We glue housings and covers in our own assembly cells, and doing it by hand gives us leaks and rework. I want a three-axis benchtop robot that lays beads and dots of glue. We need 200 a year, all for our own lines. We run them and pay for every repair, so our technicians must be able to grease one and get at its electrics with hand tools, without stripping the work surface and setting it up again. Aim for a build cost of 6,000 dollars.

It should cover 400 x 350 mm of work, with 100 mm up and down, at 500 mm/s across the work both ways and 300 mm/s vertically. Fixture and part weigh up to 10 kg, and the dispensing gear on the head up to 5 kg. It has to come back to the same point within 0.02 mm. Each cell has room for 750 mm of width, 950 mm of depth with everything at the ends of its travel, and 800 mm of height. The operator's display may stand outside that. Two people move these around, so please keep it to 40 kg.

The cells have 220 V, 50 Hz, with at most 2 kW per machine, and air at 4 to 6 bar. Glue comes from a tank at about 3 bar through 4 mm tube, and it drips. We stock Luer lock tips, so use those. Our fixtures take M5 screws on a 50 mm grid and two 6 mm pins 300 mm apart. It needs an emergency stop and a connection for a guard, to EN 60204-1.

## Design

**What the work asks of each axis**

I take 0.1 s to reach full speed, so 5 m/s² across the work and 3 m/s² vertically. With 10 kg of fixture and part, the moving table weighs about 16 kg and needs 16 x 5 = 80 N. The head with 5 kg of gear weighs about 12 kg and needs 60 N. The vertical slide with its gear weighs 6.4 kg and needs 6.4 x (9.8 + 3) = 82 N.

**1. The table moves fore and aft under a fixed bridge**

- A moving bridge would save depth. But it carries beam, columns and head, about 22 kg against 16, and it racks unless both sides are driven.
- A single column with an arm leaves one side open. The same beam as a 500 mm cantilever sags nine times as much as across its 604 mm span.
- The table sweeps 430 + 350 = 780 mm, which the cell's depth allows.

**2. Ball screws, with one drive set for X and Y**

Toothed belts would be cheaper, but their stretch goes straight into 0.02 mm. X and Y share the 200 W servo, bearings, supports, nut housing and guide blocks; their 16 x 20 screws differ only in length and ends. The price aim decides this: fewer different parts to make, and fewer spares to stock.

| Axis | Needs | Motor gives, rated | Speed |
|---|---|---|---|
| Y | 80 N | 2π x 0.64 x 0.9 / 0.020 = 181 N | 1,500 rpm |
| X | 60 N | 176 N after the belt | 1,500 rpm |
| Z | 82 N | 2π x 0.32 x 0.9 / 0.010 = 181 N | 1,800 rpm |

A 10 mm lead on X and Y would need 3,000 rpm, the motor's full rated speed. Each screw has an angular contact pair at one end and floats at the other as it warms. Z would run down by itself, so its motor has a spring brake.

**3. The X motor lies inside the beam**

In line with its screw, the motor would end 434 mm from the middle and make the bridge about 773 mm wide. Folded back into the beam, with a 1:1 belt in the right column, it leaves the bridge at 678 mm. The height limit lets the Z motor stand in line above its screw, so Z needs no belt.

**4. A light frame of profiles and plate**

- The beam is a closed 6063 profile, 138 x 123 mm in outline, with rail seats, screw trough and motor room in one section. Milled from solid, it would start as a 28 kg block. Price rules that out.
- The columns are open 6063 channels, so cables and belt are reached by taking off a cover.
- The base is two 10 mm side plates on two 30 x 30 mm cross members, all 6061.
- The covers of base, Y drive, columns and beam are 1 mm 5052, anodised, and weigh 2.0 kg. In stainless they would weigh 5.8 kg, and the robot about 46 instead of 42.
- Shims between columns and base are faced to suit, so that frame and beam agree in width without strain.

**5. Keeping glue off the drives**

An anodised strip roofs the Y drive, and the saddle reaches round it with 1 mm to spare. The X slider reaches round the beam cover through 8 mm slots. The glue tube lies outside in snap clips, so it is changed by hand and enters no cover.

**6. Stops that spare the screws**

Sensors trip 1 mm past the stroke, and on X and Y the rubber rings meet 10 mm past it. Stopping from 500 mm/s in the 9 mm between takes 0.5² / (2 x 0.009) = 14 m/s², or 222 N for the table. The motor's peak is 543 N.

**7. A valve that fails shut**

Air lifts a 3 mm needle by 1 mm, and a spring closes it. At 4 bar the 13.5 mm piston gives 54 N. The spring holds 24 N shut and 28 N open, which leaves 26 N for seal friction. The chamber, seat and needle that touch the glue are 303 stainless. The nose is a Luer cone with a locking nut. The needle shuts 39 mm above the tip's mouth, so glue left below it may still drip.

**8. Electrics and cables**

Drives, supply, PLC, safety relay and interface board sit on the floor tray. The emergency stop and guard socket act on both relay channels, which drop the contactor, the drives' torque, the brake supply and the valve. Head cables and air climb the left column and run through a drag chain with a 38 mm bend radius. The display's cable passes through hollow pivots, whose stops keep it from winding up.

**Making, at 200 a year**

- Beam, columns, bed, saddle, slider, Z body and Z cover: sawn extrusions. Precision seats carry 0.5 mm of stock and are milled.
- Bearing supports, nut housings, motor plates and Y carriage: milled 6061, with bearing seat and mounting face in one set-up where they must agree.
- Table: milled 6061, 8 mm thick, black anodised.
- Sheet covers: laser-cut and folded, 1 to 3 mm 5052, with inside radii of one thickness and reliefs at the corners. No press tools.
- X and Y bearing caps, valve seat, needle, piston and pivots: turned. The needle is then ground.
- Window liners: printed PA12. Rubber rings: laser-cut.
- Bought: servos and drives, screws, guides, bearings, couplings, belt, chain, controls, pneumatics, tips and fasteners.

**Assembly**

1. Bolt side plates to cross members, then add the loaded tray and the feet.
2. Build the Y unit aside and set it on its dowels. Add deck bars, strip and saddle.
3. Stand the left column, hang the complete beam on its dowels, and close the frame with the right column.
4. Fit the X motor and belt, then the table, rear panel, decks and front.
5. Add the beam cover, head, chain and head covers.
6. Add the valve, glue tube, column covers, caps and display.

**Service**

The strip slides off forwards to bare the Y grease points. Holes in column webs and beam back reach those of X, and the Z cover comes off for Z. With the front off, each deck half lifts 15 mm and slides out under the table.

**Check against the brief**

| Target | Verdict |
|---|---|
| 400 x 350 x 100 mm | Met, with strokes of 400, 350 and 100; the whole field lies on the 416 x 430 table |
| 500 / 500 / 300 mm/s | Met, at 1,500 / 1,500 / 1,800 rpm of 3,000 |
| 10 kg on the table, 5 kg on the head | Drives have the force, as tabled; the table's sag is open (see below), stiffness under full load to be tested |
| Repeat within 0.02 mm | Not shown; nut play, belt slack, flex and warming have to be added up, then tested. Preloaded ball nuts must be specified |
| 750 mm wide | Met, 682 over the screw heads |
| 950 mm deep | Met, about 830 with the table on its rear stop |
| 800 mm high | Met, 700 over the glue tube |
| 40 kg | Missed, about 42 by estimate |
| 220 V, 2 kW | Met; motors and 24 V supply are rated 575 W together |
| Air 4 to 6 bar | To be tested with seal friction at 4 bar |
| Glue at 3 bar, 4 mm tube, Luer tips | Tube fits; the tip nut passes hubs up to 6.6 mm, to be checked on your tips; flow and dripping to be tested |
| Fixture grid and pins | Met; 64 M5 threads on 50 mm, two 6 mm holes 300 mm apart |
| Greasing and electrics with the table in place | Met for X, Y and electrics; for Z, the dispensing gear comes off with the Z cover, which needs dowels to bring the tip back without setting up |
| EN 60204-1 | Emergency stop and guard socket are in; the overlay must get a yellow ground round the stop; circuits and earthing to be tested |
| 200 a year | Processes suit about four a week, but machine hours have to be worked out; dedicated tooling is extrusion dies and drill jigs |
| 6,000 dollars | Not costed; shared X and Y drives, profiles and laser-cut covers serve it, but the parts list must be priced before release |

**Weak spots**

- The table overhangs its rear posts by 236 mm. The full 10 kg on that edge bends it about 0.5 mm (Fa²(a + b)/3EI, a 236, b 92 between the posts). This stays open: a thicker plate, or posts further back on a longer saddle, must cut it, and their mass counts too.
- The X belt lies outside the motor's encoder. Slack of 0.05 mm in it moves the head 0.05 x 20 / 90 = 0.011 mm, over half the allowance. Also open: either a belt tension that prevents it is worked out, or X gets a linear encoder at the head.
- Each needle is lapped into its seat, so the two are replaced as a pair.
- The long covers are deburred by brush, which is slow.
- The 1 mm aluminium covers give under a hand 193 / 70 = 2.8 times as far as stainless ones, and dent sooner.

**Open points**

- Guides and frame cost the mass target. About 2 kg must come off them before release, and a scale must confirm the 40 kg, as two people carry the robot. Which walls and rails can be lighter has to be worked out against the stiffness that 0.02 mm needs. The model still has these parts at their full weight.

design.py (build123d, millimetres) builds the pieces and their assembly, and ends with product, the parts list, where each made piece names the folder of its shop programs. Its other words: bodies: what moves as one, the first standing still; joins: how the copies of a body hold; joints: a tree, each at 0 in the pose drawn; stops: copies that meet at the end of a range; loops: pins that close a linkage; couples: gears, screws, belts and cables; springs: their two ends; cables: drawn only; order: each copy with the way it comes from, and how far; show: about six seconds of the product at work; carries: the load of its use; yearly: how many are made in a year; spec: the ratings, loads, sizes and flows of such a product; drives: what moves each axis; tools: tool points with their payload; unit: two parts of one bought reducer or screw. Part 1 of 5:

FILE: design.py
"""Benchtop glue dispensing robot: a table on Y, a head on X and a valve slide on Z, each on a servo and a ball screw."""

import math
from collections import defaultdict
from itertools import product as combinations

from build123d import *


# ---- Sheet and threads
SKIN = 1                                # anodised aluminium covers
SHEET = 1.5                             # painted aluminium covers
PITCH = {2.5: 0.45, 3: 0.5, 4: 0.7, 5: 0.8, 6: 1, 8: 1.25}
TAP_DRILL = {2.5: 2.05, 3: 2.5, 4: 3.3, 5: 4.2, 6: 5, 8: 6.8}
CLEARANCE = {2.5: 2.9, 3: 3.4, 4: 4.5, 5: 5.5, 6: 6.6, 8: 9}
CAP_HEAD = {2.5: 4.5, 3: 5.5, 4: 7, 5: 8.5, 6: 10, 8: 13}
COUNTERBORE = {2.5: 5.1, 3: 6.2, 4: 7.8, 5: 9.5}
CLINCH_HOLE = {3: 4.2, 4: 5.4}
LEAD_IN = 0.5
EDGE_BREAK = 0.2                        # on the cut edges that a hand meets
DOWEL_SLOT = (4, 5)                     # H7 wide, and long: takes the second dowel of a pair, whatever their distance
SEAT_STOCK = 0.5                        # left on the profiles' seats, and milled off

# ---- Strokes, and where the slides stand
X_STROKE, Y_STROKE, Z_STROKE = 400, 350, 100
OVERTRAVEL, Z_OVERTRAVEL, TRIP = 10, 4, 1       # from the end of the stroke to the rubber stop, and to where the sensor trips
HEAD_X, SADDLE_Y = -51, 213
Y_START, Z_DROP = 113, 37               # at the lower end of Z the tip touches the table
X_RANGE = (-X_STROKE / 2 - HEAD_X, X_STROKE / 2 - HEAD_X)
Y_RANGE = (Y_START - SADDLE_Y, Y_START + Y_STROKE - SADDLE_Y)
Z_RANGE = (-Z_DROP, Z_STROKE - Z_DROP)

# ---- Base: x from its middle, y from the deck's front edge, z from the bench
BASE_HALF, BASE_DEPTH, BASE_Z, DECK_Z = 300, 640, 25, 135
FRAME_HALF, SIDE_T = BASE_HALF - SKIN, 10
INNER_HALF = FRAME_HALF - SIDE_T
FRAME_Y, FRAME_Z = (-20, 638), (28, 128)
SIDE_WINDOWS = ((95, 215), (225, 348), (358, 492))
CROSS_Y, CROSS_W, CROSS_H, CROSS_BOLT = (75, 570), 30, 30, 9
CROSS_POCKETS, CROSS_FLANGE, CROSS_WEB = ((-262, -80), (-58, 58), (80, 262)), 5, 4
CROSS_TOP = FRAME_Z[0] + CROSS_H
FOOT_X, FOOT_H = 274, 19.7
BAR_Y, BAR_W, BAR_T, BAR_SCREW = (3, 560), 40, 6, (293.5, 12)
DECK_SCREW_X, DECK_SCREW_Y = (160, 281), 9
DECK_CLIPS, DECK_LIFT = ((-220, 118), (-193, 212)), 15
CHEEK_SHIM = (3.2, 7, 0.5)                                      # graded to suit the measured frame
FRONT_HALF = FRAME_HALF + CHEEK_SHIM[2] + 0.1                   # the coated cheeks slide over the shims
FRONT_SCREW_X, FRONT_SCREW_Y = (80, 242), -13
SIDE_SCREW_Y, SIDE_SCREW_Z = (77, 201, 325, 449), 112
CHEEK_SCREW_Y, CHEEK_SCREW_Z = -15, (42, 50)
DECK_EDGE, DECK_LIP = 72.5, 12
DECK_RAIL, DECK_RAIL_X = (10, 15), 110
FRAME_EARTH = (615, 66)
TRAY_Z = FRAME_Z[0]
TRAY_SCREW_Y, TRAY_SCREW_X = (20, 221, 353, 488, 622), (-69, 69)
REAR_T, REAR_SCREW_Z = 2, (45, 110)
NOSE = ((0, DECK_Z + 0.5), (-22, DECK_Z + 0.5), (-51, 57), (-25, BASE_Z), (-2, BASE_Z))
CONTROL_ROW, BUTTON_X, LAMP_X, STOP_X = 50, (-214, -174, -134), (130, 158), 215
BUTTON_D, LAMP_D, STOP_D = 19, 8, 22
OVERLAY_HALF, OVERLAY_SPAN, OVERLAY_T = 280, (14, 81.5), 0.5
VENT_COUNT, VENT_PITCH, VENT_SIZE, VENT_ROW = 85, 6, (3, 18), 23
STRIP_HALF, STRIP_Z, STRIP_NOSE, STRIP_T = 66, (138, 153), (3, 13), 1
STRIP_BLOCK_Y, STRIP_BLOCK_T, STRIP_BLOCK_X, STRIP_SCREW_X, STRIP_SCREW_Z = 16, 10, 30, 50, 143

# ---- X and Y drives: x across the rails, y up from the screw's axis, z along the stroke
RAIL_X, SEAT_Y, FLOOR_Y, BED_Y = 45, -2, -23, -31
TROUGH_HALF, TROUGH_WALL, SEAT_HALF, SEAT_T = 31, 2.5, 55.5, 8
RAIL_W, RAIL_H, RAIL_PITCH = 15, 12.5, 60
GUIDE_SIZE, GUIDE_HOLES, GUIDE_AT = (34, 24, 57), (26, 26), 31
NIPPLE, NIPPLE_Y, GREASE_HOLE, GREASE_AT = (5, 4.5), 18.5, 10, 150
CARRIAGE_Y, CARRIAGE_L = (22, 32), 120
SCREW_D, SCREW_LEAD = 16, 20
NUT_D, NUT_L, NUT_FLANGE, NUT_PCD = 28, 56, (48, 40, 10), 38
HOUSING_HALF, HOUSING_L, HOUSING_SCREW_X, HOUSING_SCREW_Z = 26, 40, 20, (8, 32)
X_HOUSING_AT, Y_HOUSING_AT = 45, -55                            # from the middle of the carriage to the face for the nut's flange
NUT_FLOAT = 0.5                                                 # each nut finds its screw's axis in this play before its flange is tightened
SUPPORT_HALF, SUPPORT_TOP, SUPPORT_SCREW_X = 27, 20, 20.5
FIXED_L, FIXED_BEARING, FLOAT_L, FLOAT_BEARING = 22, (12, 28, 8), 16, (10, 26, 8)
CAP_D, CAP_T, CAP_SPIGOT, CAP_SCREW = 44, 4, 2, 12.5
CAP_FLATS = 2 * SUPPORT_TOP                                     # flush with the top of the block, so that the carriage passes over both
CAP_GAP = 0.3                                                   # under each bearing cap, so that it clamps the outer rings and not the block
BUMPER, BUMPER_SUNK = (17, 27, 10), 1                           # 80 Shore A; it can give 6 before anything else meets
# from the face of a stop to its parts
CAP_AT = BUMPER[2] - BUMPER_SUNK
FIXED_AT = CAP_AT + CAP_T + CAP_GAP
BEARING_AT = CAP_AT + CAP_T + CAP_SPIGOT
LOCKNUT_AT = BEARING_AT + 2 * FIXED_BEARING[2]
LOCKNUT_L, DRIVE_END_D = 13, 10
DRIVE_END_AT = LOCKNUT_AT + LOCKNUT_L + 1
FLOAT_BEARING_AT = 16
MOTOR_W, MOTOR_L, MOTOR_SPIGOT, MOTOR_PCD, MOTOR_SHAFT = 60, 80, 50, 70, (14, 30)
MOTOR_SOCKETS, Z_MOTOR_SOCKETS = ((-8, -40), (8, -62)), ((-7, -66), (7, -66))     # power, encoder
MOTOR_TORQUE, Z_MOTOR_TORQUE, PEAK, EFFICIENCY = 0.64, 0.32, 3, 0.9
Y_AXIS_Z = CROSS_TOP - BED_Y
Y_STOPS = (Y_START - OVERTRAVEL + Y_HOUSING_AT - NUT_FLANGE[2], Y_START + Y_STROKE + OVERTRAVEL + Y_HOUSING_AT - NUT_FLANGE[2] + NUT_L)
X_STOPS = (-X_STROKE / 2 - OVERTRAVEL + X_HOUSING_AT + NUT_FLANGE[2] - NUT_L, X_STROKE / 2 + OVERTRAVEL + X_HOUSING_AT + NUT_FLANGE[2])
Y_RAIL, X_RAIL = (38, 500, 9), (-275, 550, 9)                   # start, length, holes
BED_SPAN, BED_HALF, BED_PAD_Y = (8, 590), 79, -24
BED_BOLT_X, BED_BOLT_AT, BED_DOWEL_AT = 69, -6, 8                # along the bed from the middle of a cross member
Y_MOTOR_AT, Y_PLATE_T, Y_COUPLING_AT, Y_SCREW_END = 553, 12, 510, 521
SADDLE_HALF, SADDLE_LEG, SADDLE_Y_SPAN, SADDLE_TOP = 71, 4, (24, 72), 7
SADDLE_SCREW_Y, SADDLE_SCREW_Z = 28, (8, 54)
SADDLE_SEAT_Y, SADDLE_PLAY = CARRIAGE_Y[1] + 1, 0.2              # the legs are milled inside up to here, and go over the carriage with this play
FLAG_REACH, FLAG_W, FLAG_HOLES = 36, 16, 8                       # it stays in the beam right up to the squeezed stop
SENSOR_PITCH, SENSOR_FOOT, SENSOR_BASE, SENSOR_H = 4, 9, 4.5, 22
SENSOR_BEAM = SENSOR_H - 2
Y_SENSOR_X, Y_SENSOR_AT = -(SADDLE_HALF + SKIN / 2), (Y_START - TRIP - FLAG_W / 2, Y_START + Y_STROKE + TRIP + FLAG_W / 2)

# ---- Table
TABLE_SIZE, TABLE_Z, TABLE_OFFSET = (416, 430, 8), 177, 67
POST_AT, POST_D, POST_L, POST_SUNK = (62, 46), 16, 9, 1
TABLE_GRID, TABLE_COUNT, TABLE_PIN_X = 50, 8, 150
TABLE_DOWEL, TABLE_DOWEL_IN = (6, 18), 4.5
WORK_AT = (-25, 363)

# ---- Columns and beam
COLUMN_X, COLUMN_Y, COLUMN_W, COLUMN_D, COLUMN_Z = 302, 550, 37, 140, (BASE_Z, 479)
COLUMN_WEB, COLUMN_FLANGE, COLUMN_CAP_T = 4, 27.5, 6
COLUMN_BOLTS, COLUMN_DOWELS = ((-45, 45), (42, 114)), ((-25, 42), (25, 114))
COLUMN_WINDOW, SHIM_HALF = ((-22, 22), (68, 102)), 66
LINER_T, LINER_PLAY, LINER_FLANGE = 1.5, 0.3, 3
COVER_POST_Y, COVER_POST_Z = 17, (56, 447)
CAP_SCREW_X, CAP_SCREW_Y = (4.5, 23.5), 66
BEAM_TOP = COLUMN_Z[1] + COLUMN_CAP_T
X_AXIS_Y, X_AXIS_Z = 519, 414
BEAM_X, BEAM_BACK, BEAM_LIP, BEAM_WALL = (-67, BEAM_TOP - X_AXIS_Z), -99, 24, 2.2
BEAM_BOLTS, BEAM_DOWELS = ((-58, -13), (58, -13), (-58, -87), (58, -87)), ((-39, -6), (39, -6))
BEAM_COVER_HALF, BEAM_COVER_SCREW = 67, (305.5, 45)
BEAM_CLIP_AT, BEAM_CLIP_X = 40, (-150, -10)                     # above the X screw, and along the beam
X_MOTOR_AT = (-18, -62)
X_PLATE_T, X_PLATE_SCREWS = 6, ((36, 28), (36, -22), (-36, 25))
PULLEY_TEETH, PULLEY_D, PULLEY_L, PULLEY_AT, BELT_W = 30, 27.9, 21, 313, 9          # HTD 3M
SLIDER_HALF, SLIDER_WING, SLIDER_FRONT, SLIDER_GROOVE = 78.5, 10, 43, (6, 3)
SLIDER_NECK = (25, 31)                                          # runs with 1 to spare in the 8 wide slot between beam and cover
WING_SCREW_X, WING_SCREW_Z = SLIDER_HALF - SLIDER_WING / 2, (-45, 0, 45)
WING_DOWELS, WING_SLOT_DEPTH = ((WING_SCREW_X, 22.5), (-WING_SCREW_X, -22.5)), 7
X_FLAG_W, X_FLAG_L, X_FLAG_SCREW = 10, 2 * (COLUMN_X - SENSOR_BEAM - X_STROKE / 2 - TRIP), 30
X_FLAG_Y = CARRIAGE_Y[1] - SLIDER_GROOVE[1]
CARRIER_T = 14
CHAIN_W, CHAIN_H, CHAIN_PITCH, CHAIN_START, CHAIN_Y = 34, 19, 20, -250, 544
CHAIN_LINKS, CHAIN_RESTING = (17, 6, 7), 13                     # links below, in the bend and above; those that never lift off the beam
CHAIN_PLATE, CHAIN_BAR, CHAIN_PIN, CHAIN_PLAY = 4, 2.5, 5, 1
CHAIN_R = CHAIN_PITCH / 2 / math.sin(math.pi / 2 / CHAIN_LINKS[1])
CHAIN_Z = (BEAM_TOP + CHAIN_H / 2, BEAM_TOP + CHAIN_H / 2 + 2 * CHAIN_R)
CHAIN_TURN = CHAIN_START + CHAIN_LINKS[0] * CHAIN_PITCH
CHAIN_END = CHAIN_TURN - CHAIN_LINKS[2] * CHAIN_PITCH
CHAIN_SCREW, CHAIN_CLAMP = (28, 8), ((-22, -13), 15)
DUCT_SIZE, DUCT_X, DUCT_SCREW = (45, 46, 11), -335, (12, 19)

# ---- Head: x to the left of the Z screw, y toward the front, z from the bench
Z_AXIS_Y = 437
Z_BODY_HALF, Z_BODY_Y, Z_BODY_Z, Z_FLOOR_Y = 63.5, (-25, 14), (337, 590), -21
Z_SEAT = (24, 45)
Z_BOLT_X, Z_BOLT_Z, Z_DOWEL_Z = 51, (355, 475), 425
Z_RAIL_X, Z_RAIL, Z_RAIL_SIZE, Z_RAIL_PITCH = 37, (337, 205, 8), (12, 8), 25
Z_GUIDE_SIZE, Z_GUIDE_HOLES, Z_GUIDE_Z, Z_GUIDE_TAP = (27, 13, 35), (20, 15), (400, 452), 3.5
Z_SCREW_D, Z_SCREW_LEAD, Z_NUT_D, Z_NUT_L, Z_NUT_FLANGE, Z_NUT_PCD = 12, 10, 24, 30, (40, 30, 8), 32
Z_FOOT_T, Z_FOOT_DROP, Z_FOOT_HALF, Z_FOOT_GAP, Z_FOOT_SCREW = 12, 12, 42, 23, (36, 10)
Z_BUMPER, Z_FOOT_Z = (13, 22, 8), Z_BODY_Z[0] - Z_FOOT_DROP
Z_STOPS = (Z_FOOT_Z + Z_BUMPER[2] - BUMPER_SUNK, Z_FOOT_Z + Z_BUMPER[2] - BUMPER_SUNK + Z_NUT_L + Z_STROKE + 2 * Z_OVERTRAVEL)
Z_NUT_Z = Z_STOPS[0] + Z_OVERTRAVEL + Z_DROP
Z_HOUSING_L, Z_HOUSING_SCREWS = Z_NUT_L - Z_NUT_FLANGE[2], (7, (5, 17))
Z_SUPPORT_HALF, Z_SUPPORT_FRONT, Z_CAP_T, Z_CAP_SCREW, Z_FIXED_L, Z_FIXED_SCREW = 22, 20, 3, 11.5, 17, 17
Z_FIXED_BEARING, Z_FLOAT_BEARING = (8, 22, 7), (6, 19, 6)
Z_FIXED_Z = Z_STOPS[1] + Z_BUMPER[2] + Z_CAP_T
Z_BLOCK_Z = Z_FIXED_Z + CAP_GAP
Z_LOCKNUT_Z, Z_LOCKNUT_L = Z_FIXED_Z + 2 * Z_FIXED_BEARING[2], 7
Z_FLOAT_Z = Z_FOOT_Z - Z_FOOT_T + 0.5
Z_MOTOR_Z, Z_PLATE_T, Z_PLATE_SCREW, Z_COUPLING_Z, Z_SCREW_END = 539, 12, (9, 4.5), 504, 513
Z_MOTOR_W, Z_MOTOR_L, Z_MOTOR_SPIGOT, Z_MOTOR_PCD, Z_MOTOR_SHAFT = 40, 102, 30, 46, (8, 25)
SLIDE_HALF, SLIDE_Y, SLIDE_Z = 52, (27, 35.5), (262, 555)
Z_FLAG_Z, Z_FLAG_Y = 426, 31
Z_SENSOR_X, Z_SENSOR_Z = SLIDE_HALF + SKIN / 2, (Z_FLAG_Z + Z_RANGE[0] - TRIP - FLAG_W / 2, Z_FLAG_Z + Z_RANGE[1] + TRIP + FLAG_W / 2)
Z_COVER_HALF, Z_COVER_Y, Z_COVER_Z, Z_COVER_GROOVES = 69, (14, 40), (253, 566), (54, 61)
TOOL_X, TOOL_TOP, TOOL_PITCH, TOOL_COUNT, Z_COVER_SCREW_Z = 30, 384, 12.5, 9, (270, 416, 545)
TOOL_MIDDLE = (8, (326, 342))
HOOD_HALF, HOOD_Z, HOOD_PROFILE = Z_BODY_HALF + SHEET, 552, ((22, 543), (22, 666), (0, 666), (-43, 619))
HOOD_SCREWS = ((3, 583), (3, 562), (-18, 557))
FITTING_X, FITTING_Z, HOOD_TOP_SCREW = 16.5, 654, (41, 13)
SLOPE_CLIP_AT, COVER_CLIP_AT = (10, -40), (-32, -122)           # the glue tube's clips behind the hood
HEAD_COVER_HALF, HEAD_COVER_Y, HEAD_COVER_Z = HOOD_HALF + 0.2 + SHEET, (-136, -44), (489, 617)
SHELF_HALF, SHELF_T, SHELF_Z = 48, 4, CHAIN_Z[1] - CHAIN_H / 2
SHELF_SCREWS, HEAD_COVER_SCREWS = (38, (520, 546)), (30, (584, 598))
SOLENOID_AT, JUNCTION_AT = (-30, -60), (28, -44)
SHELF_EARTHS = (29, (-71, -83))
STAY_AT, STAY_D, STAY_TAP = (43, -123), 6, 6
STAY_L = HEAD_COVER_Z[1] - SHEET - SHELF_Z

# ---- Valve: z from the underside of its body
BRACKET_SIZE, BRACKET_SUNK, BRACKET_Z = (72, 14, 13), 6, TOOL_TOP - (TOOL_COUNT - 1) * TOOL_PITCH
VALVE_W, VALVE_H, VALVE_Z, CHAMBER_H = 19, 40, 261, 16
VALVE_Y = Z_COVER_Y[1] + BRACKET_SIZE[1] - 1 + VALVE_W / 2
VALVE_MOUNT, VALVE_TIE, AIR_PORT, GLUE_PORT_Z = (5, 11), 6, (2, 11), -8
BREATHER_AT, BLANK_AT = (-6, 32), (-6, 10)
CYLINDER_D, CYLINDER_Z, PISTON_Z, PISTON_H, NEEDLE_D, NEEDLE_LIFT = 13.5, (19, 31.5), 20, 6, 3, 1
AIR_GROOVE, STEM_GROOVE_W = 1.3, 1.9                                                # both air rings are squeezed 13 %
VALVE_SPIGOT, SPIGOT_SEAT, PILOT_PLAY = (10, 2), 2.2, 0.03
KNOB_THREAD, KNOB_Z, SPRING_Z, SPRING_D, SPRING_WIRE, SPRING_FREE = 15, (47, 52), (26, 44), 7.5, 1, 24
KNOB_THREAD_Z = (34, KNOB_Z[0] - 2)
SEAT_FLATS, SEAT_HEX, SEAT_NOSE, SPRING_COILS = 10, 2.5, 7.5, 8
SEAT_BORE, SEAT_TOP, SEAT_TAP, SEAT_PILOT, SEAT_RELIEF = 1.5, -8, 9.5, (6.2, 3), 1.5
OUTLET, TIP_THREAD, TIP_FLANGE, TIP_SOCKET = (2, 15), (9, 0.75, 3), (7.8, 1), 6
TIP_NUT, TIP_NUT_TAP, TIP_NUT_LIP = (11, 7.5), 5, (6.6, 1)
SEAT_ROOT = -CHAMBER_H - SEAT_HEX - SEAT_RELIEF - TIP_THREAD[2]
TIP_HUB = SEAT_ROOT - SEAT_NOSE + TIP_SOCKET
GLAND, GLAND_LEAD_IN, GLAND_WASHER_T, NEEDLE_WAY = (6.4, 2.6), 0.3, 1.5, 3.3
WASHER_SEAT = (8, 1.4)                                                              # its shoulder carries the gland washer against the air
GLAND_TOP = VALVE_SPIGOT[1] - WASHER_SEAT[1]
LOCK_RING, TIP_Z, AIR_BAR = (KNOB_THREAD, 18, 5), -47, (5, 6)

# ---- Screen
PIVOT_AT, ARM_L, ARM_ANGLE = (COLUMN_X + COLUMN_W / 2, 580), 200, -47
POST_FLANGE, PIVOT_D, PIVOT_BORE, PIVOT_SCREW, PIVOT_THREAD = (34, 10), 20, 13, 8.8, 18
ARM_W, ARM_H, ARM_BOSS, ARM_FLOOR, WASHER_T = 44, 17, (42, 11), 11, 1
ARM_Z = BEAM_TOP + POST_FLANGE[1] + WASHER_T
LID_SCREWS = ((26, ARM_L / 2, ARM_L - 26), 16.5)
RING_NUT, RING_NUT_HOLES, BUSH_FLANGE = (PIVOT_THREAD, 30, 6), 12, (16, 1)
SWING, STOP_PIN, STOP_PIN_R, STOP_SLOT = 67.5, (4, 12), 13.5, (4.4, 4)              # to each side
ARM_RANGE, SCREEN_RANGE = (-SWING - ARM_ANGLE, SWING - ARM_ANGLE), (ARM_ANGLE - SWING, ARM_ANGLE + SWING)
PIVOT_SHOULDER = POST_FLANGE[1] + 2 * WASHER_T + ARM_FLOOR - 0.3
CASE_HALF, CASE_Y, CASE_H, CASE_T = 71, (-20, 21), 110, 3
BEZEL_SIZE, DISPLAY_SIZE, PANEL_SCREWS = (154, 7, 120), (98, 72), (55, 36)

# ---- Electrics on the floor tray, and the rear panel
DRIVE_SIZE, DRIVE_AT, DRIVE_LUG = (130, 150, 42), {"x": (215, 465), "y": (215, 290), "z": (-215, 465)}, (45, 80)
SUPPLY_SIZE, SUPPLY_AT, SUPPLY_LUG = (97, 99, 30), (225, 149), (30, 53.5)
DIN_AT, DIN_L, DIN_SCREW = (-215, 285), 180, 78
BOARD_SIZE, BOARD_AT, BOARD_SCREW, BOARD_LIFT = (140, 90, 1.6), (-205, 147), (65, 40), 8
BOARD_PLUGS = {"front Y sensor": (48, -36), "rear Y sensor": (48, -27), "fan": (48, -18), "supply": (48, -6), "screen": (48, 6), "right X sensor": (48, 15), "head": (48, 24),
               "left X sensor": (48, 33), "safety": (16, 36), "PLC": (-28, 36), "start": (-52, -36), "reset": (-36, -36), "stop": (-20, -36), "normal": (14, -36), "alarm": (28, -36),
               "X drive": (-12, 22), "Y drive": (-30, 22), "Z drive": (-48, 22)}
PORT_Z, FAN_X, FAN_T, INLET_X, EARTH_X = 80, 150, 20, 245, 205
REGULATOR_X, REAR_FITTINGS = (-215, -130), ((-170, 72), (-90, 72))
SOCKET_Z, GUARD_X = 115, -165
D_SUBS, D_SUB_H = {"Serial socket": (-262, 25), "Signal socket": (-212, 47)}, 11.4     # place, and distance of the jack screws: IEC 60807 D-sub 9 and 25
D_SUB_INSET = 2.25                                              # from a jack screw to the cut-out, which is 20.5 and 42.5 wide for mounting from behind
CLIP_REACH, CLIP_H, CLIP_T, MAINS_CLIP_Y, MAINS_CLIP_Z = 8, 4.5, 1.5, (415, 480), 121
PANEL_NUT_H = 3
PANEL_NUTS = {"Button nut": (BUTTON_D, 1, 22), "Lamp nut": (LAMP_D, 0.75, 11), "Stop nut": (STOP_D, 1, 27), "Regulator nut": (20, 1, 24), "Union nut": (12, 1, 15), "Fitting nut": (10, 1, 13)}

UP, DOWN, LEFT, RIGHT, FRONT, BACK = (0, 0, 1), (0, 0, -1), (-1, 0, 0), (1, 0, 0), (0, -1, 0), (0, 1, 0)
Y_AXIS = Plane((0, 0, Y_AXIS_Z), x_dir=LEFT, z_dir=BACK).location
X_AXIS = Plane((0, X_AXIS_Y, X_AXIS_Z), x_dir=UP, z_dir=RIGHT).location
Z_AXIS = Pos(HEAD_X, Z_AXIS_Y) * Rot(0, 0, 180)
VALVE = Z_AXIS * Pos(0, VALVE_Y, VALVE_Z) * Rot(0, 0, 180)
ARM = Pos(*PIVOT_AT, ARM_Z) * Rot(0, 0, ARM_ANGLE)
SCREEN = Pos((ARM * Pos(ARM_L, 0, BEAM_TOP - ARM_Z)).position)


# ======== Features

def pm(half, middle=0):
    return (middle - half, middle + half)


def grid(*values):
    """Every combination of the coordinates; each is a number or several."""
    return list(combinations(*[v if isinstance(v, (tuple, list)) else (v,) for v in values]))


def row(first, pitch, count):
    return [first + pitch * k for k in range(count)]


def both_sides(values):
    return [side * v for side in (-1, 1) for v in values]


def on_circle(diameter, angles):
    return [(diameter / 2 * math.cos(math.radians(a)), diameter / 2 * math.sin(math.radians(a))) for a in angles]


def facing(way, points):
    """Places on a face that looks this way: a screw's head stands there, and its hole runs in from there."""
    return [Plane(point, z_dir=way).location for point in points]


def within(frame, places):
    return [frame * place for place in places]


def sunk(places, depth):
    return [place * Pos(0, 0, -depth) for place in places]


def slope_plane(a, b):
    """The outside of the nose from its corner a down to b: x as in the base, y up the slope."""
    return Plane((0, *a), x_dir=RIGHT, z_dir=(0, b[1] - a[1], a[0] - b[0]))


def block(xs, ys, zs, mode=Mode.ADD):
    with Locations((sum(xs) / 2, sum(ys) / 2, sum(zs) / 2)):
        Box(abs(xs[1] - xs[0]), abs(ys[1] - ys[0]), abs(zs[1] - zs[0]), mode=mode)


def patch(xs, ys, radius=0, mode=Mode.ADD):
    with Locations((sum(xs) / 2, sum(ys) / 2)):
        size = abs(xs[1] - xs[0]), abs(ys[1] - ys[0])
        RectangleRounded(*size, radius, mode=mode) if radius else Rectangle(*size, mode=mode)


def outline(points):
    """A sketch through corners (x, y) or (x, y, radius)."""
    area = sum(a[0] * b[1] - a[1] * b[0] for a, b in zip(points, [*points[1:], points[0]]))
    with BuildSketch() as sketch:
        Polygon(*[p[:2] for p in (points if area > 0 else points[::-1])], align=None)
        for x, y, radius in (p for p in points if len(p) == 3):
            fillet(sketch.vertices().sort_by_distance((x, y, 0))[0], radius)
    return sketch.sketch


def mirrored(points):
    """The corners of one half, and those of the other across x = 0."""
    return [*points, *[(-p[0], *p[1:]) for p in reversed(points) if p[0]]]


def rounded(xs, ys, radius):
    with BuildSketch() as sketch:
        patch(xs, ys, radius)
    return sketch.sketch


def beside(points, distance):
    """The line that runs this far to the left of the points."""
    ways = [(Vector(*b) - Vector(*a)).normalized() for a, b in zip(points, points[1:])]
    lefts = [Vector(-way.Y, way.X) for way in (ways[0], *ways, ways[-1])]
    return [tuple(Vector(*p) + (m + n) * (distance / (1 + m.dot(n))))[:2] for p, m, n in zip(points, lefts, lefts[1:])]


def bent(points, thickness):
    """Section of a bent sheet, inside radius one thickness: one face runs through the points, the metal lies to their left."""
    near, far = list(points), beside(points, thickness)
    for k, (a, b, c) in enumerate(zip(points, points[1:], points[2:]), 1):
        turns_left = (b[0] - a[0]) * (c[1] - b[1]) > (b[1] - a[1]) * (c[0] - b[0])
        near[k] = (*b, thickness * (2 if turns_left else 1))
        far[k] = (*far[k], thickness * (1 if turns_left else 2))
    return outline(near + far[::-1])


def along(axis, sketch, span, mode=Mode.ADD):
    """Extrudes over a span of x (sketch in y, z), y (sketch in x, z) or z (sketch in x, y)."""
    plane, way = {"x": (Plane.YZ.offset(span[0]), RIGHT), "y": (Plane.XZ.offset(-span[0]), BACK), "z": (Plane.XY.offset(span[0]), UP)}[axis]
    extrude(plane * sketch, amount=span[1] - span[0], dir=way, mode=mode)


def turn(profile, mode=Mode.ADD):
    """Revolves corners (radius, z) about z."""
    revolve(Plane.XZ * outline(profile), Axis.Z, mode=mode)


def boss(places, diameter, height):
    with Locations(*places):
        Cylinder(diameter / 2, height, align=(Align.CENTER, Align.CENTER, Align.MIN))


def hexagon(flats):
    with BuildSketch() as sketch:
        RegularPolygon(flats / 2, 6, major_radius=False)
    return sketch.sketch


def sink(places, profile):
    """Cuts a hole at each place; profile: its (diameter, depth) from the mouth down."""
    with BuildPart() as tool:
        turn([(0, 0), *[(d / 2, -depth) for d, depth in profile], (0, -profile[-1][1])])
    with Locations(*places):
        add(tool.part, mode=Mode.SUBTRACT)


def drill(places, diameter, depth):
    sink(places, [(diameter, 0), (diameter, depth)])


def clear(places, size, depth):
    drill(places, CLEARANCE[size], depth)


def tap(places, size, depth):
    """A blind thread, and the tap drill's run-out under it."""
    sink(places, [(size, 0), (size, depth), (TAP_DRILL[size], depth), (TAP_DRILL[size], depth + 2 * PITCH[size])])


def tap_through(places, size, depth):
    drill(places, size, depth)


def tap_open(places, size, depth):
    """A through thread that stays empty, with its mouth countersunk."""
    sink(places, [(size + 2 * EDGE_BREAK, 0), (size, EDGE_BREAK), (size, depth)])


def counterbore(places, size, depth):
    """A clearance hole whose cap head lies 0.5 under the face."""
    sink(places, [(COUNTERBORE[size], 0), (COUNTERBORE[size], size + 0.5), (CLEARANCE[size], size + 0.5), (CLEARANCE[size], depth)])


def countersink(places, size, depth):
    sink(places, [(2.24 * size, 0), (CLEARANCE[size], (2.24 * size - CLEARANCE[size]) / 2), (CLEARANCE[size], depth)])


def bore(places, diameter, depth):
    """A reamed or bored H7 seat with its lead-in."""
    sink(places, [(diameter + 2 * LEAD_IN, 0), (diameter, LEAD_IN), (diameter, depth)])


def dowel_hole(places, diameter, depth):
    """A blind reamed hole, and the drill's run-out under it."""
    sink(places, [(diameter + 2 * LEAD_IN, 0), (diameter, LEAD_IN), (diameter, depth), (diameter - 0.2, depth), (diameter - 0.2, depth + 0.6)])


def slot_place(pair):
    """The second of two places for dowels, with its x along the line between them."""
    hole, slot = (Plane(place) for place in pair)
    return Plane(slot.origin, x_dir=slot.origin - hole.origin, z_dir=slot.z_dir).location


def dowel_slot(pair, depth):
    """The first dowel locates the piece in its reamed hole; the second only keeps it from turning, in this slot with its lead-in."""
    width, length = DOWEL_SLOT
    with BuildPart() as tool:
        with BuildSketch():
            SlotOverall(length, width)
        extrude(amount=-depth)
        with BuildSketch():
            SlotOverall(length + 2 * LEAD_IN, width + 2 * LEAD_IN)
        extrude(amount=-LEAD_IN, taper=45)
    with Locations(slot_place(pair)):
        add(tool.part, mode=Mode.SUBTRACT)


def break_edges(sheet, thickness, size, which=lambda edge: True):
    """Chamfers a sheet's cut edges on both its faces, but for round holes, which screws and nuts cover. Size 0 leaves it as it comes off the brake."""
    sides = defaultdict(list)
    for face in sheet.faces():
        for edge in face.edges():
            if not edge.is_closed and abs(edge.length - thickness) > 0.001 and which(edge):
                sides[edge].append(face.normal_at(edge @ 0.5))
    if size:
        chamfer([edge for edge, normals in sides.items() if normals[0].dot(normals[-1]) < 0.5], size)


def face_at(z, way=UP):
    return facing(way, [(0, 0, z)])


PANEL = slope_plane(*NOSE[1:3])
DIAGONALS = (45, 135, 225, 315)
MOTOR_HOLES = on_circle(MOTOR_PCD, DIAGONALS)
NUT_HOLES = on_circle(NUT_PCD, DIAGONALS)
Z_NUT_HOLES = on_circle(Z_NUT_PCD, (30, 150, 210, 330))
Z_MOTOR_HOLES = on_circle(Z_MOTOR_PCD, DIAGONALS[::2])
BAR_SCREWS = grid(pm(BAR_SCREW[0]), pm(BAR_SCREW[1]))
RAIL_END_SCREWS = grid(pm(DECK_RAIL_X), (BAR_Y[0] + BAR_SCREW[1], BAR_Y[1] - BAR_SCREW[1]))
TRAY_SCREWS = grid(pm(INNER_HALF + SIDE_T / 2), TRAY_SCREW_Y) + grid(TRAY_SCREW_X, CROSS_Y)
DRIVE_FRAMES = {axis: Pos(x, y, TRAY_Z) * Rot(0, 0, 0 if x > 0 else 180) for axis, (x, y) in DRIVE_AT.items()}
UNIT_SCREWS = [(x + s * lug[0], y + s * lug[1]) for (x, y), lug in [*[(at, DRIVE_LUG) for at in DRIVE_AT.values()], (SUPPLY_AT, SUPPLY_LUG)] for s in (-1, 1)]
DIN_SCREWS = grid(DIN_AT[0], pm(DIN_SCREW, DIN_AT[1]))
BOARD_HOLES = grid(row(-BOARD_SCREW[0], BOARD_SCREW[0], 3), pm(BOARD_SCREW[1]))
BED_BOLTS = grid(pm(BED_BOLT_X), BED_PAD_Y, [y + BED_BOLT_AT for y in CROSS_Y])
BED_DOWELS = grid(BED_BOLT_X, BED_PAD_Y, [y + BED_DOWEL_AT for y in CROSS_Y])
GUIDE_SCREWS = [(x + dx, z + dz) for x, z in grid(pm(RAIL_X), pm(GUIDE_AT)) for dx, dz in grid(pm(GUIDE_HOLES[0] / 2), pm(GUIDE_HOLES[1] / 2))]
Z_GUIDE_SCREWS = [(x + dx, z + dz) for x, z in grid(pm(Z_RAIL_X), Z_GUIDE_Z) for dx, dz in grid(pm(Z_GUIDE_HOLES[0] / 2), pm(Z_GUIDE_HOLES[1] / 2))]


def rail_holes(rail, pitch):
    start, length, count = rail
    return row(start + (length - pitch * (count - 1)) / 2, pitch, count)


def clip_at(point, way, toward):
    """A clip's screw stands at the point; the line that it holds passes on the side toward."""
    return Plane(point, x_dir=toward, z_dir=way).location


def support_screws(stops):
    """Where the float block and the fixed block are screwed down."""
    return (stops[0] - CAP_AT - FLOAT_L / 2, stops[1] + FIXED_AT + FIXED_L / 2)


def sensor_holes(frames):
    return [frame * Pos(x, SENSOR_FOOT) for frame in frames for x in pm(SENSOR_PITCH)]


# Sensors stand on z = 0 with their foot toward +y.
Y_SENSORS = [Plane((Y_SENSOR_X, BED_PAD_Y, z), x_dir=way, z_dir=BACK).location for z, way in zip(Y_SENSOR_AT, (RIGHT, LEFT))]
Z_SENSORS = [Plane((Z_SENSOR_X, Z_FLOOR_Y, z), x_dir=LEFT, z_dir=BACK).location for z in Z_SENSOR_Z]
X_SENSOR_Y = X_AXIS_Y - X_FLAG_Y - SKIN / 2 - COLUMN_Y


def x_sensor(side):
    return Plane((0, X_SENSOR_Y, X_AXIS_Z), x_dir=(0, side, 0), z_dir=(-side, 0, 0)).location


def beam_points(points):
    """Points of the beam's section, as (y, z) on a column."""
    return [(X_AXIS_Y - y - COLUMN_Y, X_AXIS_Z + x) for x, y in points]


# ======== Base

def make_side_plate(side):
    """Carries the column and both cross members; x = 0 is its inner face, side is 1 on the right."""
    outer, out = side * SIDE_T, (side, 0, 0)
    with BuildPart() as plate:
        along("x", rounded(FRAME_Y, FRAME_Z, 1), sorted((0, outer)))
        for span in SIDE_WINDOWS:
            along("x", rounded(span, (39, 106), 10), pm(SIDE_T), Mode.SUBTRACT)
        along("x", rounded(pm(COLUMN_WINDOW[0][1], COLUMN_Y), COLUMN_WINDOW[1], 8), pm(SIDE_T), Mode.SUBTRACT)
        countersink(facing(out, [(outer, y + dy, CROSS_TOP - CROSS_H / 2) for y, dy in grid(CROSS_Y, pm(CROSS_BOLT))]), 6, SIDE_T)
        tap_through(facing(out, [(outer, COLUMN_Y + y, z) for y, z in grid(*COLUMN_BOLTS)]), 8, SIDE_T)
        bore(facing(out, [(outer, COLUMN_Y + y, z) for y, z in COLUMN_DOWELS]), 6, SIDE_T)
        tap_through(facing(out, grid(outer, SIDE_SCREW_Y, SIDE_SCREW_Z) + grid(outer, CHEEK_SCREW_Y, CHEEK_SCREW_Z)), 3, SIDE_T)
        tap(facing(UP, [(side * (BAR_SCREW[0] - INNER_HALF), y + dy, FRAME_Z[1]) for y, dy in grid(BAR_Y, pm(BAR_SCREW[1]))]), 3, 7)
        tap(facing(DOWN, grid(outer / 2, TRAY_SCREW_Y, FRAME_Z[0])), 4, 8)
        tap(facing(BACK, grid(outer / 2, FRAME_Y[1], REAR_SCREW_Z)), 3, 7)
        if side > 0:
            tap_through(facing(out, [(outer, *FRAME_EARTH)]), 4, SIDE_T)
            tap_through(facing(out, grid(outer, MAINS_CLIP_Y, MAINS_CLIP_Z)), 3, SIDE_T)
    return plate.part


def make_cross_member():
    """An I section between solid ends and solid seats for the Y bed."""
    with BuildPart() as bar:
        block(pm(INNER_HALF), pm(CROSS_W / 2), (0, CROSS_H))
        for side, span in grid((-1, 1), CROSS_POCKETS):
            along("y", rounded(span, (CROSS_FLANGE, CROSS_H - CROSS_FLANGE), 7), sorted((side * CROSS_WEB / 2, side * CROSS_W / 2)), Mode.SUBTRACT)
        for side in (-1, 1):
            tap(facing((side, 0, 0), grid(side * INNER_HALF, pm(CROSS_BOLT), CROSS_H / 2)), 6, 12)
        tap(facing(DOWN, grid(pm(FOOT_X), 0, 0)), 8, 19)
        tap(facing(UP, grid(pm(BED_BOLT_X), BED_BOLT_AT, CROSS_H)), 6, 11)
        dowel_hole(facing(UP, [(-BED_BOLT_X, BED_DOWEL_AT, CROSS_H)]), 6, 9)
        tap(facing(DOWN, grid(TRAY_SCREW_X, 0, 0)), 4, 8)
    return bar.part


def make_deck_bar():
    """Lies under the deck, front and rear, and takes the screws of deck, front panel and strip."""
    with BuildPart() as bar:
        block(pm(FRAME_HALF - 1), pm(BAR_W / 2), (0, BAR_T))
        countersink(facing(UP, [(x, y, BAR_T) for x, y in BAR_SCREWS + grid(pm(DECK_RAIL_X), pm(BAR_SCREW[1]))]), 3, BAR_T)
        tapped = grid(both_sides(DECK_SCREW_X), DECK_SCREW_Y) + grid(both_sides(FRONT_SCREW_X), FRONT_SCREW_Y) + grid(pm(STRIP_BLOCK_X), STRIP_BLOCK_Y)
        tap_through(facing(UP, [(x, y, BAR_T) for x, y in tapped]), 3, BAR_T)
    return bar.part


def make_deck_rail():
    """Props a deck half near its free edge; its ends lap under the deck bars. z = 0 is its top."""
    (width, height), ends = DECK_RAIL, [y for _, y in RAIL_END_SCREWS[:2]]
    with BuildPart() as rail:
        block(pm(width / 2), (ends[0] - 6, ends[1] + 6), (-height, 0))
        for y in BAR_Y:
            block(pm(width), pm(BAR_W / 2 + 0.5, y), (-BAR_T, 0), Mode.SUBTRACT)
        tap_through(facing(UP, grid(0, ends, -BAR_T)), 3, height - BAR_T)
    return rail.part


def make_floor_tray(edge_break=EDGE_BREAK):
    with BuildPart() as tray:
        along("z", rounded(pm(FRAME_HALF - 0.5), (0, FRAME_Y[1]), 2), (-SHEET, 0))
        clear(facing(UP, [(x, y, 0) for x, y in TRAY_SCREWS]), 4, SHEET)
        clear(facing(UP, grid(pm(FOOT_X), CROSS_Y, 0)), 8, SHEET)
        drill(facing(UP, [(x, y, 0) for x, y in UNIT_SCREWS + DIN_SCREWS]), CLINCH_HOLE[4], SHEET)
        drill(facing(UP, [(BOARD_AT[0] + x, BOARD_AT[1] + y, 0) for x, y in BOARD_HOLES]), CLINCH_HOLE[3], SHEET)
        break_edges(tray, SHEET, edge_break)
    return tray.part


def make_deck(side, edge_break=EDGE_BREAK):
    """Half of the base's shell: top, side wall, and a lip along the saddle's slot. With the front off, it lifts a little and slides out under the table."""
    front, lip_end, relief = NOSE[0][0] + 0.5, BAR_W / 2 + 3, 2 * SKIN + 0.5
    with BuildPart() as deck:
        section = [(BASE_HALF, BASE_Z), (BASE_HALF, DECK_Z), (DECK_EDGE, DECK_Z), (DECK_EDGE, DECK_Z - DECK_LIP)]
        along("y", bent([(side * x, z) for x, z in section[::side]], SKIN), (front, BASE_DEPTH))
        for span in ((0, BAR_Y[0] + lip_end), (BAR_Y[1] - lip_end, BASE_DEPTH)):
            block((0, side * (DECK_EDGE + relief)), span, (BASE_Z, DECK_Z), Mode.SUBTRACT)
        along("x", rounded((COLUMN_Y - SHIM_HALF - 1, BASE_DEPTH + 5), (0, FRAME_Z[1] + 0.5), 1), pm(2, side * BASE_HALF), Mode.SUBTRACT)
        clear(facing(UP, [(side * x, y + DECK_SCREW_Y, DECK_Z) for x, y in grid(DECK_SCREW_X, BAR_Y)]), 3, SKIN)
        clear(facing((side, 0, 0), grid(side * BASE_HALF, SIDE_SCREW_Y, SIDE_SCREW_Z)), 3, SKIN)
        if side < 0:
            clear(facing(UP, [(x, y, DECK_Z) for x, y in DECK_CLIPS]), 3, SKIN)
        break_edges(deck, SKIN, edge_break)
    return deck.part


def control_places(xs):
    return [PANEL.location * Pos(x, -CONTROL_ROW) for x in xs]


CONTROLS = ((BUTTON_X, BUTTON_D), (LAMP_X, LAMP_D), ((STOP_X,), STOP_D))


def make_front_panel(edge_break=EDGE_BREAK):
    """Its ends stay square for the welds to the cheeks."""
    with BuildPart() as panel:
        along("x", bent(NOSE, SHEET), pm(FRONT_HALF))
        for xs, d in CONTROLS:
            drill(control_places(xs), d + 0.3, SHEET)
        clear(facing(UP, grid(both_sides(FRONT_SCREW_X), BAR_Y[0] + FRONT_SCREW_Y, NOSE[0][1])), 3, SHEET)
        with BuildSketch(slope_plane(*NOSE[2:4])):
            with Locations((0, -VENT_ROW)), GridLocations(VENT_PITCH, 0, VENT_COUNT, 1):
                SlotOverall(VENT_SIZE[1], VENT_SIZE[0], rotation=90)
        extrude(amount=-SHEET, mode=Mode.SUBTRACT)
        break_edges(panel, SHEET, edge_break, lambda edge: abs(edge.center().X) < FRAME_HALF)
    return panel.part


def make_front_cheek():
    """Closes an end of the front panel."""
    with BuildPart() as cheek:
        along("x", outline([NOSE[0], *[(*corner, 2 * SHEET) for corner in NOSE[1:4]], (0, BASE_Z)]), pm(SHEET / 2))
        clear(facing(RIGHT, grid(SHEET / 2, CHEEK_SCREW_Y, CHEEK_SCREW_Z)), 3, SHEET)
    return cheek.part


def make_overlay():
    with BuildPart() as film:
        along("z", rounded(pm(OVERLAY_HALF), [-s for s in OVERLAY_SPAN], 1), (0, OVERLAY_T))
        for xs, d in CONTROLS:
            drill(facing(UP, grid(xs, -CONTROL_ROW, OVERLAY_T)), d + 0.3, OVERLAY_T)
    return film.part


def d_sub_cutout(pitch):
    """IEC 60807: the plug's shell enters it, and its two notches take the jack screws."""
    with BuildSketch() as cutout:
        patch(pm(pitch / 2 - D_SUB_INSET), pm(D_SUB_H / 2), 2)
        SlotCenterToCenter(pitch, CLEARANCE[3])
    return cutout.sketch


def make_rear_panel(edge_break=EDGE_BREAK):
    """Takes the mains inlet, the fan, both regulators, the air ports and three sockets."""
    half, top = FRAME_HALF - 0.3, DECK_Z - SKIN - 0.3
    with BuildPart() as panel:
        along("y", outline(mirrored([(half, TRAY_Z - SHEET, 2), (half, top, 2), (STRIP_HALF, top, 1), (STRIP_HALF, STRIP_Z[1], 2)])), (0, REAR_T))
        along("y", rounded(pm(24, INLET_X), pm(14.2, PORT_Z), 1), (0, REAR_T), Mode.SUBTRACT)          # IEC 60320 C14 module
        for dz in row(-21, 7, 7):
            half = round(math.sqrt(28 ** 2 - dz ** 2))
            along("y", rounded(pm(half, FAN_X), pm(2.4, PORT_Z + dz), 2), (0, REAR_T), Mode.SUBTRACT)
        clear(facing(BACK, grid(pm(INNER_HALF + SIDE_T / 2), REAR_T, REAR_SCREW_Z)), 3, REAR_T)
        clear(facing(BACK, grid(INLET_X, REAR_T, pm(20, PORT_Z))), 3, REAR_T)
        clear(facing(BACK, grid(pm(25, FAN_X), REAR_T, pm(25, PORT_Z)) + [(EARTH_X, REAR_T, PORT_Z)]), 4, REAR_T)
        drill(facing(BACK, grid(REGULATOR_X, REAR_T, PORT_Z)), 20.3, REAR_T)
        drill(facing(BACK, [(x, REAR_T, z) for x, z in (*REAR_FITTINGS, (GUARD_X, SOCKET_Z))]), 12.3, REAR_T)
        for x, pitch in D_SUBS.values():
            along("y", Pos(x, SOCKET_Z) * d_sub_cutout(pitch), (0, REAR_T), Mode.SUBTRACT)
        break_edges(panel, REAR_T, edge_break)
    return panel.part


def make_cover_strip(edge_break=EDGE_BREAK):
    """Roofs the Y drive; the saddle reaches round it. With its four screws out it slides off to the front, and lays the nipples bare."""
    (low, top), relief, end = STRIP_Z, 2 * STRIP_T + 0.5, FRAME_Y[1] - 0.5
    with BuildPart() as strip:
        along("y", bent([(STRIP_HALF, low), (STRIP_HALF, top), (-STRIP_HALF, top), (-STRIP_HALF, low)], STRIP_T), (STRIP_NOSE[1] + 2, end))
        along("x", bent([(end, top), (STRIP_NOSE[1], top), (STRIP_NOSE[0], DECK_Z + 1.5)], STRIP_T), pm(STRIP_HALF - relief))
        for side in (-1, 1):
            clear(facing((side, 0, 0), [(side * STRIP_HALF, BAR_Y[0] + STRIP_BLOCK_Y + 1, STRIP_SCREW_Z)]), 3, STRIP_T)
        clear(facing(UP, grid(pm(STRIP_SCREW_X), BAR_Y[1] + STRIP_BLOCK_Y, top)), 3, STRIP_T)
        break_edges(strip, STRIP_T, edge_break)
    return strip.part


def make_strip_block():
    foot = FRAME_Z[1] + BAR_T
    half, height = STRIP_HALF - STRIP_T, STRIP_Z[1] - STRIP_T - foot
    with BuildPart() as post:
        along("y", outline(mirrored([(half, 0), (half, height, 2)])), pm(STRIP_BLOCK_T / 2))
        counterbore(facing(UP, grid(pm(STRIP_BLOCK_X), 0, height)), 3, height)
        tap(facing(UP, grid(pm(STRIP_SCREW_X), 0, height)), 3, 6)
        for side in (-1, 1):
            tap(facing((side, 0, 0), [(side * half, 1, STRIP_SCREW_Z - foot)]), 3, 6)
    return post.part


# ======== Pieces of both the X and the Y drive

def guide_section(stock):
    """Two rail seats and the trough between them. The seat at -x has the shoulder for the master rail; the supports sit in the floor's groove."""
    wall, groove, shoulder = TROUGH_HALF + TROUGH_WALL, SUPPORT_HALF + 0.05 - stock, RAIL_X + RAIL_W / 2 - stock
    with BuildSketch() as section:
        add(outline(mirrored([(groove, FLOOR_Y + stock), (groove, FLOOR_Y + 1), (TROUGH_HALF, FLOOR_Y + 1), (TROUGH_HALF, SEAT_Y + stock), (SEAT_HALF, SEAT_Y + stock),
                              (SEAT_HALF, SEAT_Y - SEAT_T), (wall, SEAT_Y - SEAT_T), (wall, BED_Y), (15, BED_Y), (12, FLOOR_Y - 3)])))
        patch((-SEAT_HALF, -shoulder), (SEAT_Y, SEAT_Y + 2))
    return section.sketch


def guide_holes(rail, stops):
    tap_through(facing(BACK, grid(pm(RAIL_X), SEAT_Y, rail_holes(rail, RAIL_PITCH))), 4, SEAT_T)
    tap_through(facing(BACK, grid(pm(SUPPORT_SCREW_X), FLOOR_Y, support_screws(stops))), 5, FLOOR_Y - BED_Y)


def support_blank(length):
    along("z", rounded(pm(SUPPORT_HALF), (FLOOR_Y, SUPPORT_TOP), 0.5), (0, length))
    counterbore(facing(BACK, grid(pm(SUPPORT_SCREW_X), SUPPORT_TOP, length / 2)), 5, SUPPORT_TOP - FLOOR_Y)


def make_fixed_block():
    """Holds the pair of 7001 bearings against its shoulder."""
    with BuildPart() as support:
        support_blank(FIXED_L)
        drill(face_at(0, DOWN), 23, FIXED_L)
        bore(face_at(0, DOWN), FIXED_BEARING[1], LOCKNUT_AT - FIXED_AT)
        tap(facing(DOWN, grid(pm(CAP_SCREW), pm(CAP_SCREW), 0)), 3, 7)
    return support.part

def make_bearing_cap(flats=True):
    """Its spigot clamps the outer rings; its face carries a bumper. The four flats are the faces of the square bar that it is turned from."""
    recess, spigot, top = BUMPER[1] / 2 + 0.1, FIXED_BEARING[1] / 2 - 0.03, CAP_T + CAP_SPIGOT
    with BuildPart() as cap:
        turn([(recess, 0), (CAP_D / 2, 0), (CAP_D / 2, CAP_T), (spigot, CAP_T), (spigot, top - 0.4), (spigot - 0.4, top), (11.5, top), (11.5, BUMPER_SUNK + 3),
              (9, BUMPER_SUNK + 3), (9, BUMPER_SUNK), (recess, BUMPER_SUNK)])
        if flats:
            block(pm(CAP_FLATS / 2), pm(CAP_FLATS / 2), (0, top), Mode.INTERSECT)
        countersink(facing(DOWN, grid(pm(CAP_SCREW), pm(CAP_SCREW), 0)), 3, CAP_T)
    return cap.part


def make_float_block():
    """The 6000 bearing slides in it as the screw warms."""
    with BuildPart() as support:
        support_blank(FLOAT_L)
        drill(face_at(0, DOWN), 18, FLOAT_L)
        bore(face_at(0, DOWN), FLOAT_BEARING[1], FLOAT_L - 4)
        drill(face_at(FLOAT_L), BUMPER[1] + 0.2, BUMPER_SUNK)
    return support.part


def make_nut_housing():
    with BuildPart() as housing:
        along("z", rounded(pm(HOUSING_HALF), (-NUT_FLANGE[1] / 2, CARRIAGE_Y[0]), 1), (0, HOUSING_L))
        bore(face_at(0, DOWN), NUT_D + NUT_FLOAT, HOUSING_L)
        tap(facing(DOWN, [(x, y, 0) for x, y in NUT_HOLES]), 5, 12)
        tap(facing(BACK, grid(pm(HOUSING_SCREW_X), CARRIAGE_Y[0], HOUSING_SCREW_Z)), 5, 13)
    return housing.part


def make_ring(size):
    """A flat ring: bore, outside, thickness."""
    with BuildPart() as ring:
        boss(face_at(0), size[1], size[2])
        drill(face_at(size[2]), size[0], size[2])
    return ring.part


def carriage_screws(housing):
    """Places on a carriage's face for the screws of its four blocks, and of its nut housing, whose flange points away from the middle."""
    return (facing(BACK, [(x, CARRIAGE_Y[1], z) for x, z in GUIDE_SCREWS]),
            facing(BACK, grid(pm(HOUSING_SCREW_X), CARRIAGE_Y[1], [housing - math.copysign(z, housing) for z in HOUSING_SCREW_Z])))


def carriage_holes(housing):
    for places, size in zip(carriage_screws(housing), (4, 5)):
        counterbore(places, size, CARRIAGE_Y[1] - CARRIAGE_Y[0])


def make_flag():
    """Breaks the beam of the Y or Z sensors."""
    with BuildPart() as flag:
        along("z", outline(mirrored([(FLAG_HOLES + 5, 4, 1), (FLAG_HOLES + 5, -5, 1), (FLAG_W / 2, -5, 2), (FLAG_W / 2, -FLAG_REACH)])), (0, SKIN))
        clear(facing(UP, grid(pm(FLAG_HOLES), 0, SKIN)), 4, SKIN)
    return flag.part


# ======== Y drive and table

def bed_section(stock=0):
    with BuildSketch() as section:
        add(guide_section(stock))
        for side in (-1, 1):
            add(outline([(side * x, y) for x, y in ((TROUGH_HALF, BED_Y), (BED_HALF, BED_Y), (BED_HALF, BED_PAD_Y), (63, BED_PAD_Y), (59, BED_Y + 3), (TROUGH_HALF, BED_Y + 3))]))
    return section.sketch


def bed_notch():
    return rounded(pm(TROUGH_HALF), (Y_MOTOR_AT - Y_PLATE_T - 8, BED_SPAN[1] + 20), 7)


def make_y_bed():
    """Its floor is cut away under the motor."""
    with BuildPart() as bed:
        along("z", bed_section(), BED_SPAN)
        along("y", bed_notch(), (BED_Y, SEAT_Y), Mode.SUBTRACT)
        guide_holes(Y_RAIL, Y_STOPS)
        tap_through(facing(BACK, grid(pm(RAIL_X), SEAT_Y, Y_MOTOR_AT - Y_PLATE_T / 2)), 5, SEAT_T)
        clear(facing(BACK, BED_BOLTS), 6, BED_PAD_Y - BED_Y)
        bore(facing(BACK, BED_DOWELS), 6, BED_PAD_Y - BED_Y)
        tap_through(sensor_holes(Y_SENSORS), 3, BED_PAD_Y - BED_Y)
    return bed.part


Y_PLATE_EAR = 11


def make_y_motor_plate():
    """Its ears lie on the rail seats, one against the shoulder."""
    half, ear = MOTOR_W / 2, RAIL_X + RAIL_W / 2
    with BuildPart() as plate:
        along("z", outline(mirrored([(half, -half, 1), (half, SEAT_Y + 3.5, 3.4), (half + 7, SEAT_Y + 3.5, 3.4), (half + 7, SEAT_Y), (ear, SEAT_Y), (ear, Y_PLATE_EAR, 1), (half, Y_PLATE_EAR, 5), (half, half, 2)])), (-Y_PLATE_T, 0))
        bore(face_at(0), MOTOR_SPIGOT, Y_PLATE_T)
        tap_through(facing(UP, [(x, y, 0) for x, y in MOTOR_HOLES]), 4, Y_PLATE_T)
        clear(facing(BACK, grid(pm(RAIL_X), Y_PLATE_EAR, -Y_PLATE_T / 2)), 5, Y_PLATE_EAR - SEAT_Y)
    return plate.part


def make_y_carriage():
    """The saddle's legs stand in its rebates, which have a lead-in."""
    inner, (low, top) = SADDLE_HALF - SADDLE_LEG - SADDLE_PLAY / 2, CARRIAGE_Y
    with BuildPart() as carriage:
        along("z", outline(mirrored([(SADDLE_HALF, low), (SADDLE_HALF, SADDLE_Y_SPAN[0]), (inner, SADDLE_Y_SPAN[0]), (inner, top - LEAD_IN), (inner - LEAD_IN, top)])), pm(CARRIAGE_L / 2))
        carriage_holes(Y_HOUSING_AT)
        for side in (-1, 1):
            tap(facing((side, 0, 0), grid(side * inner, SADDLE_SCREW_Y, both_sides(SADDLE_SCREW_Z))), 4, 9.5)
    return carriage.part


def saddle_section(stock=0):
    inner, (low, top) = SADDLE_HALF - SADDLE_LEG, SADDLE_Y_SPAN
    seat = [(inner - stock, low), (inner - stock, SADDLE_SEAT_Y - stock), (inner, SADDLE_SEAT_Y)] if stock else [(inner, low)]
    return outline(mirrored([(SADDLE_HALF, top, 2), (SADDLE_HALF, low), *seat, (inner, top - SADDLE_TOP, 1)]))


def make_saddle():
    with BuildPart() as saddle:
        along("z", saddle_section(), pm(CARRIAGE_L / 2))
        posts = facing(BACK, grid(pm(POST_AT[0]), SADDLE_Y_SPAN[1], pm(POST_AT[1])))
        sink(posts, [(POST_D + 0.1, 0), (POST_D + 0.1, POST_SUNK), (5, POST_SUNK), (5, SADDLE_TOP)])
        bore(facing(BACK, grid(pm(POST_AT[0]), SADDLE_Y_SPAN[1], 0)), TABLE_DOWEL[0], SADDLE_TOP)
        for side in (-1, 1):
            clear(facing((side, 0, 0), grid(side * SADDLE_HALF, SADDLE_SCREW_Y, both_sides(SADDLE_SCREW_Z))), 4, SADDLE_LEG)
    return saddle.part


def make_table_post():
    with BuildPart() as post:
        add(make_ring((CLEARANCE[5], POST_D, POST_L)))
        chamfer(post.edges().filter_by(GeomType.CIRCLE).group_by(SortBy.RADIUS)[-1], LEAD_IN)
    return post.part


TABLE_SCREWS = grid(pm(POST_AT[0]), pm(POST_AT[1], -TABLE_OFFSET), 0)


def make_table():
    lines = row(-TABLE_GRID * (TABLE_COUNT - 1) / 2, TABLE_GRID, TABLE_COUNT)
    with BuildPart() as table:
        along("z", rounded(pm(TABLE_SIZE[0] / 2), pm(TABLE_SIZE[1] / 2), 2), (-TABLE_SIZE[2], 0))
        sink(facing(UP, TABLE_SCREWS), [(COUNTERBORE[5] + 2 * EDGE_BREAK, 0), (COUNTERBORE[5], EDGE_BREAK), (COUNTERBORE[5], 5), (CLEARANCE[5], 5), (CLEARANCE[5], TABLE_SIZE[2])])
        tap_open(facing(UP, grid(lines, lines, 0)), 5, TABLE_SIZE[2])
        bore(facing(UP, grid(pm(TABLE_PIN_X), 0, 0)), 6, TABLE_SIZE[2])          # for a fixture's pins
        dowel_hole(facing(DOWN, grid(pm(POST_AT[0]), -TABLE_OFFSET, -TABLE_SIZE[2])), TABLE_DOWEL[0], TABLE_DOWEL_IN + 0.5)
    return table.part


def make_workpiece():
    """The sample on the table: a ribbed ring on a collar, with a second ring and a forked arm."""
    collar, rim, top, second = (110, 15), 148, 27, (92, 52)
    with BuildPart() as work:
        turn([(collar[0] / 2 - 3, 0), (collar[0] / 2, 0), (collar[0] / 2, collar[1]), (rim / 2, collar[1]), (rim / 2, top), (rim / 2 - 6, top), (rim / 2 - 6, collar[1] + 3),
              (38, collar[1] + 3), (38, top - 2), (34, top - 2), (34, collar[1]), (collar[0] / 2 - 3, collar[1])])
        with BuildSketch(Plane.XY.offset(collar[1] + 3)):
            with PolarLocations(53, 8, start_angle=20):
                Rectangle(32, 2.5)
        extrude(amount=6)
        with BuildSketch(Plane.XY.offset(top - 6)):
            add(outline([(5, 72), (92, 88), (128, 56, 20), (162, -6, 10), (156, -36), (142, -36), (138, -6, 20), (100, -2, 30), (66, -26)]))
            with Locations(second):
                Circle(40)
                Circle(29, mode=Mode.SUBTRACT)
            Circle(rim / 2 - 3, mode=Mode.SUBTRACT)
        extrude(amount=6)
        with BuildSketch(Plane.XY.offset(top)), Locations(second):
            Circle(39)
            Circle(34, mode=Mode.SUBTRACT)
        extrude(amount=2.5)
        lugs = [(*at, top - 5) for at in (*on_circle(rim, (98, 272)), (136, 58))]
        boss(facing(UP, lugs), 14, 6.5)
        drill(facing(DOWN, lugs), 4.5, 6.5)
        block((140, 160), (-40, -26), (top - 11, top + 0.5))
        block((147, 153), (-40, -30), (top - 11, top + 0.5), Mode.SUBTRACT)
    return work.part
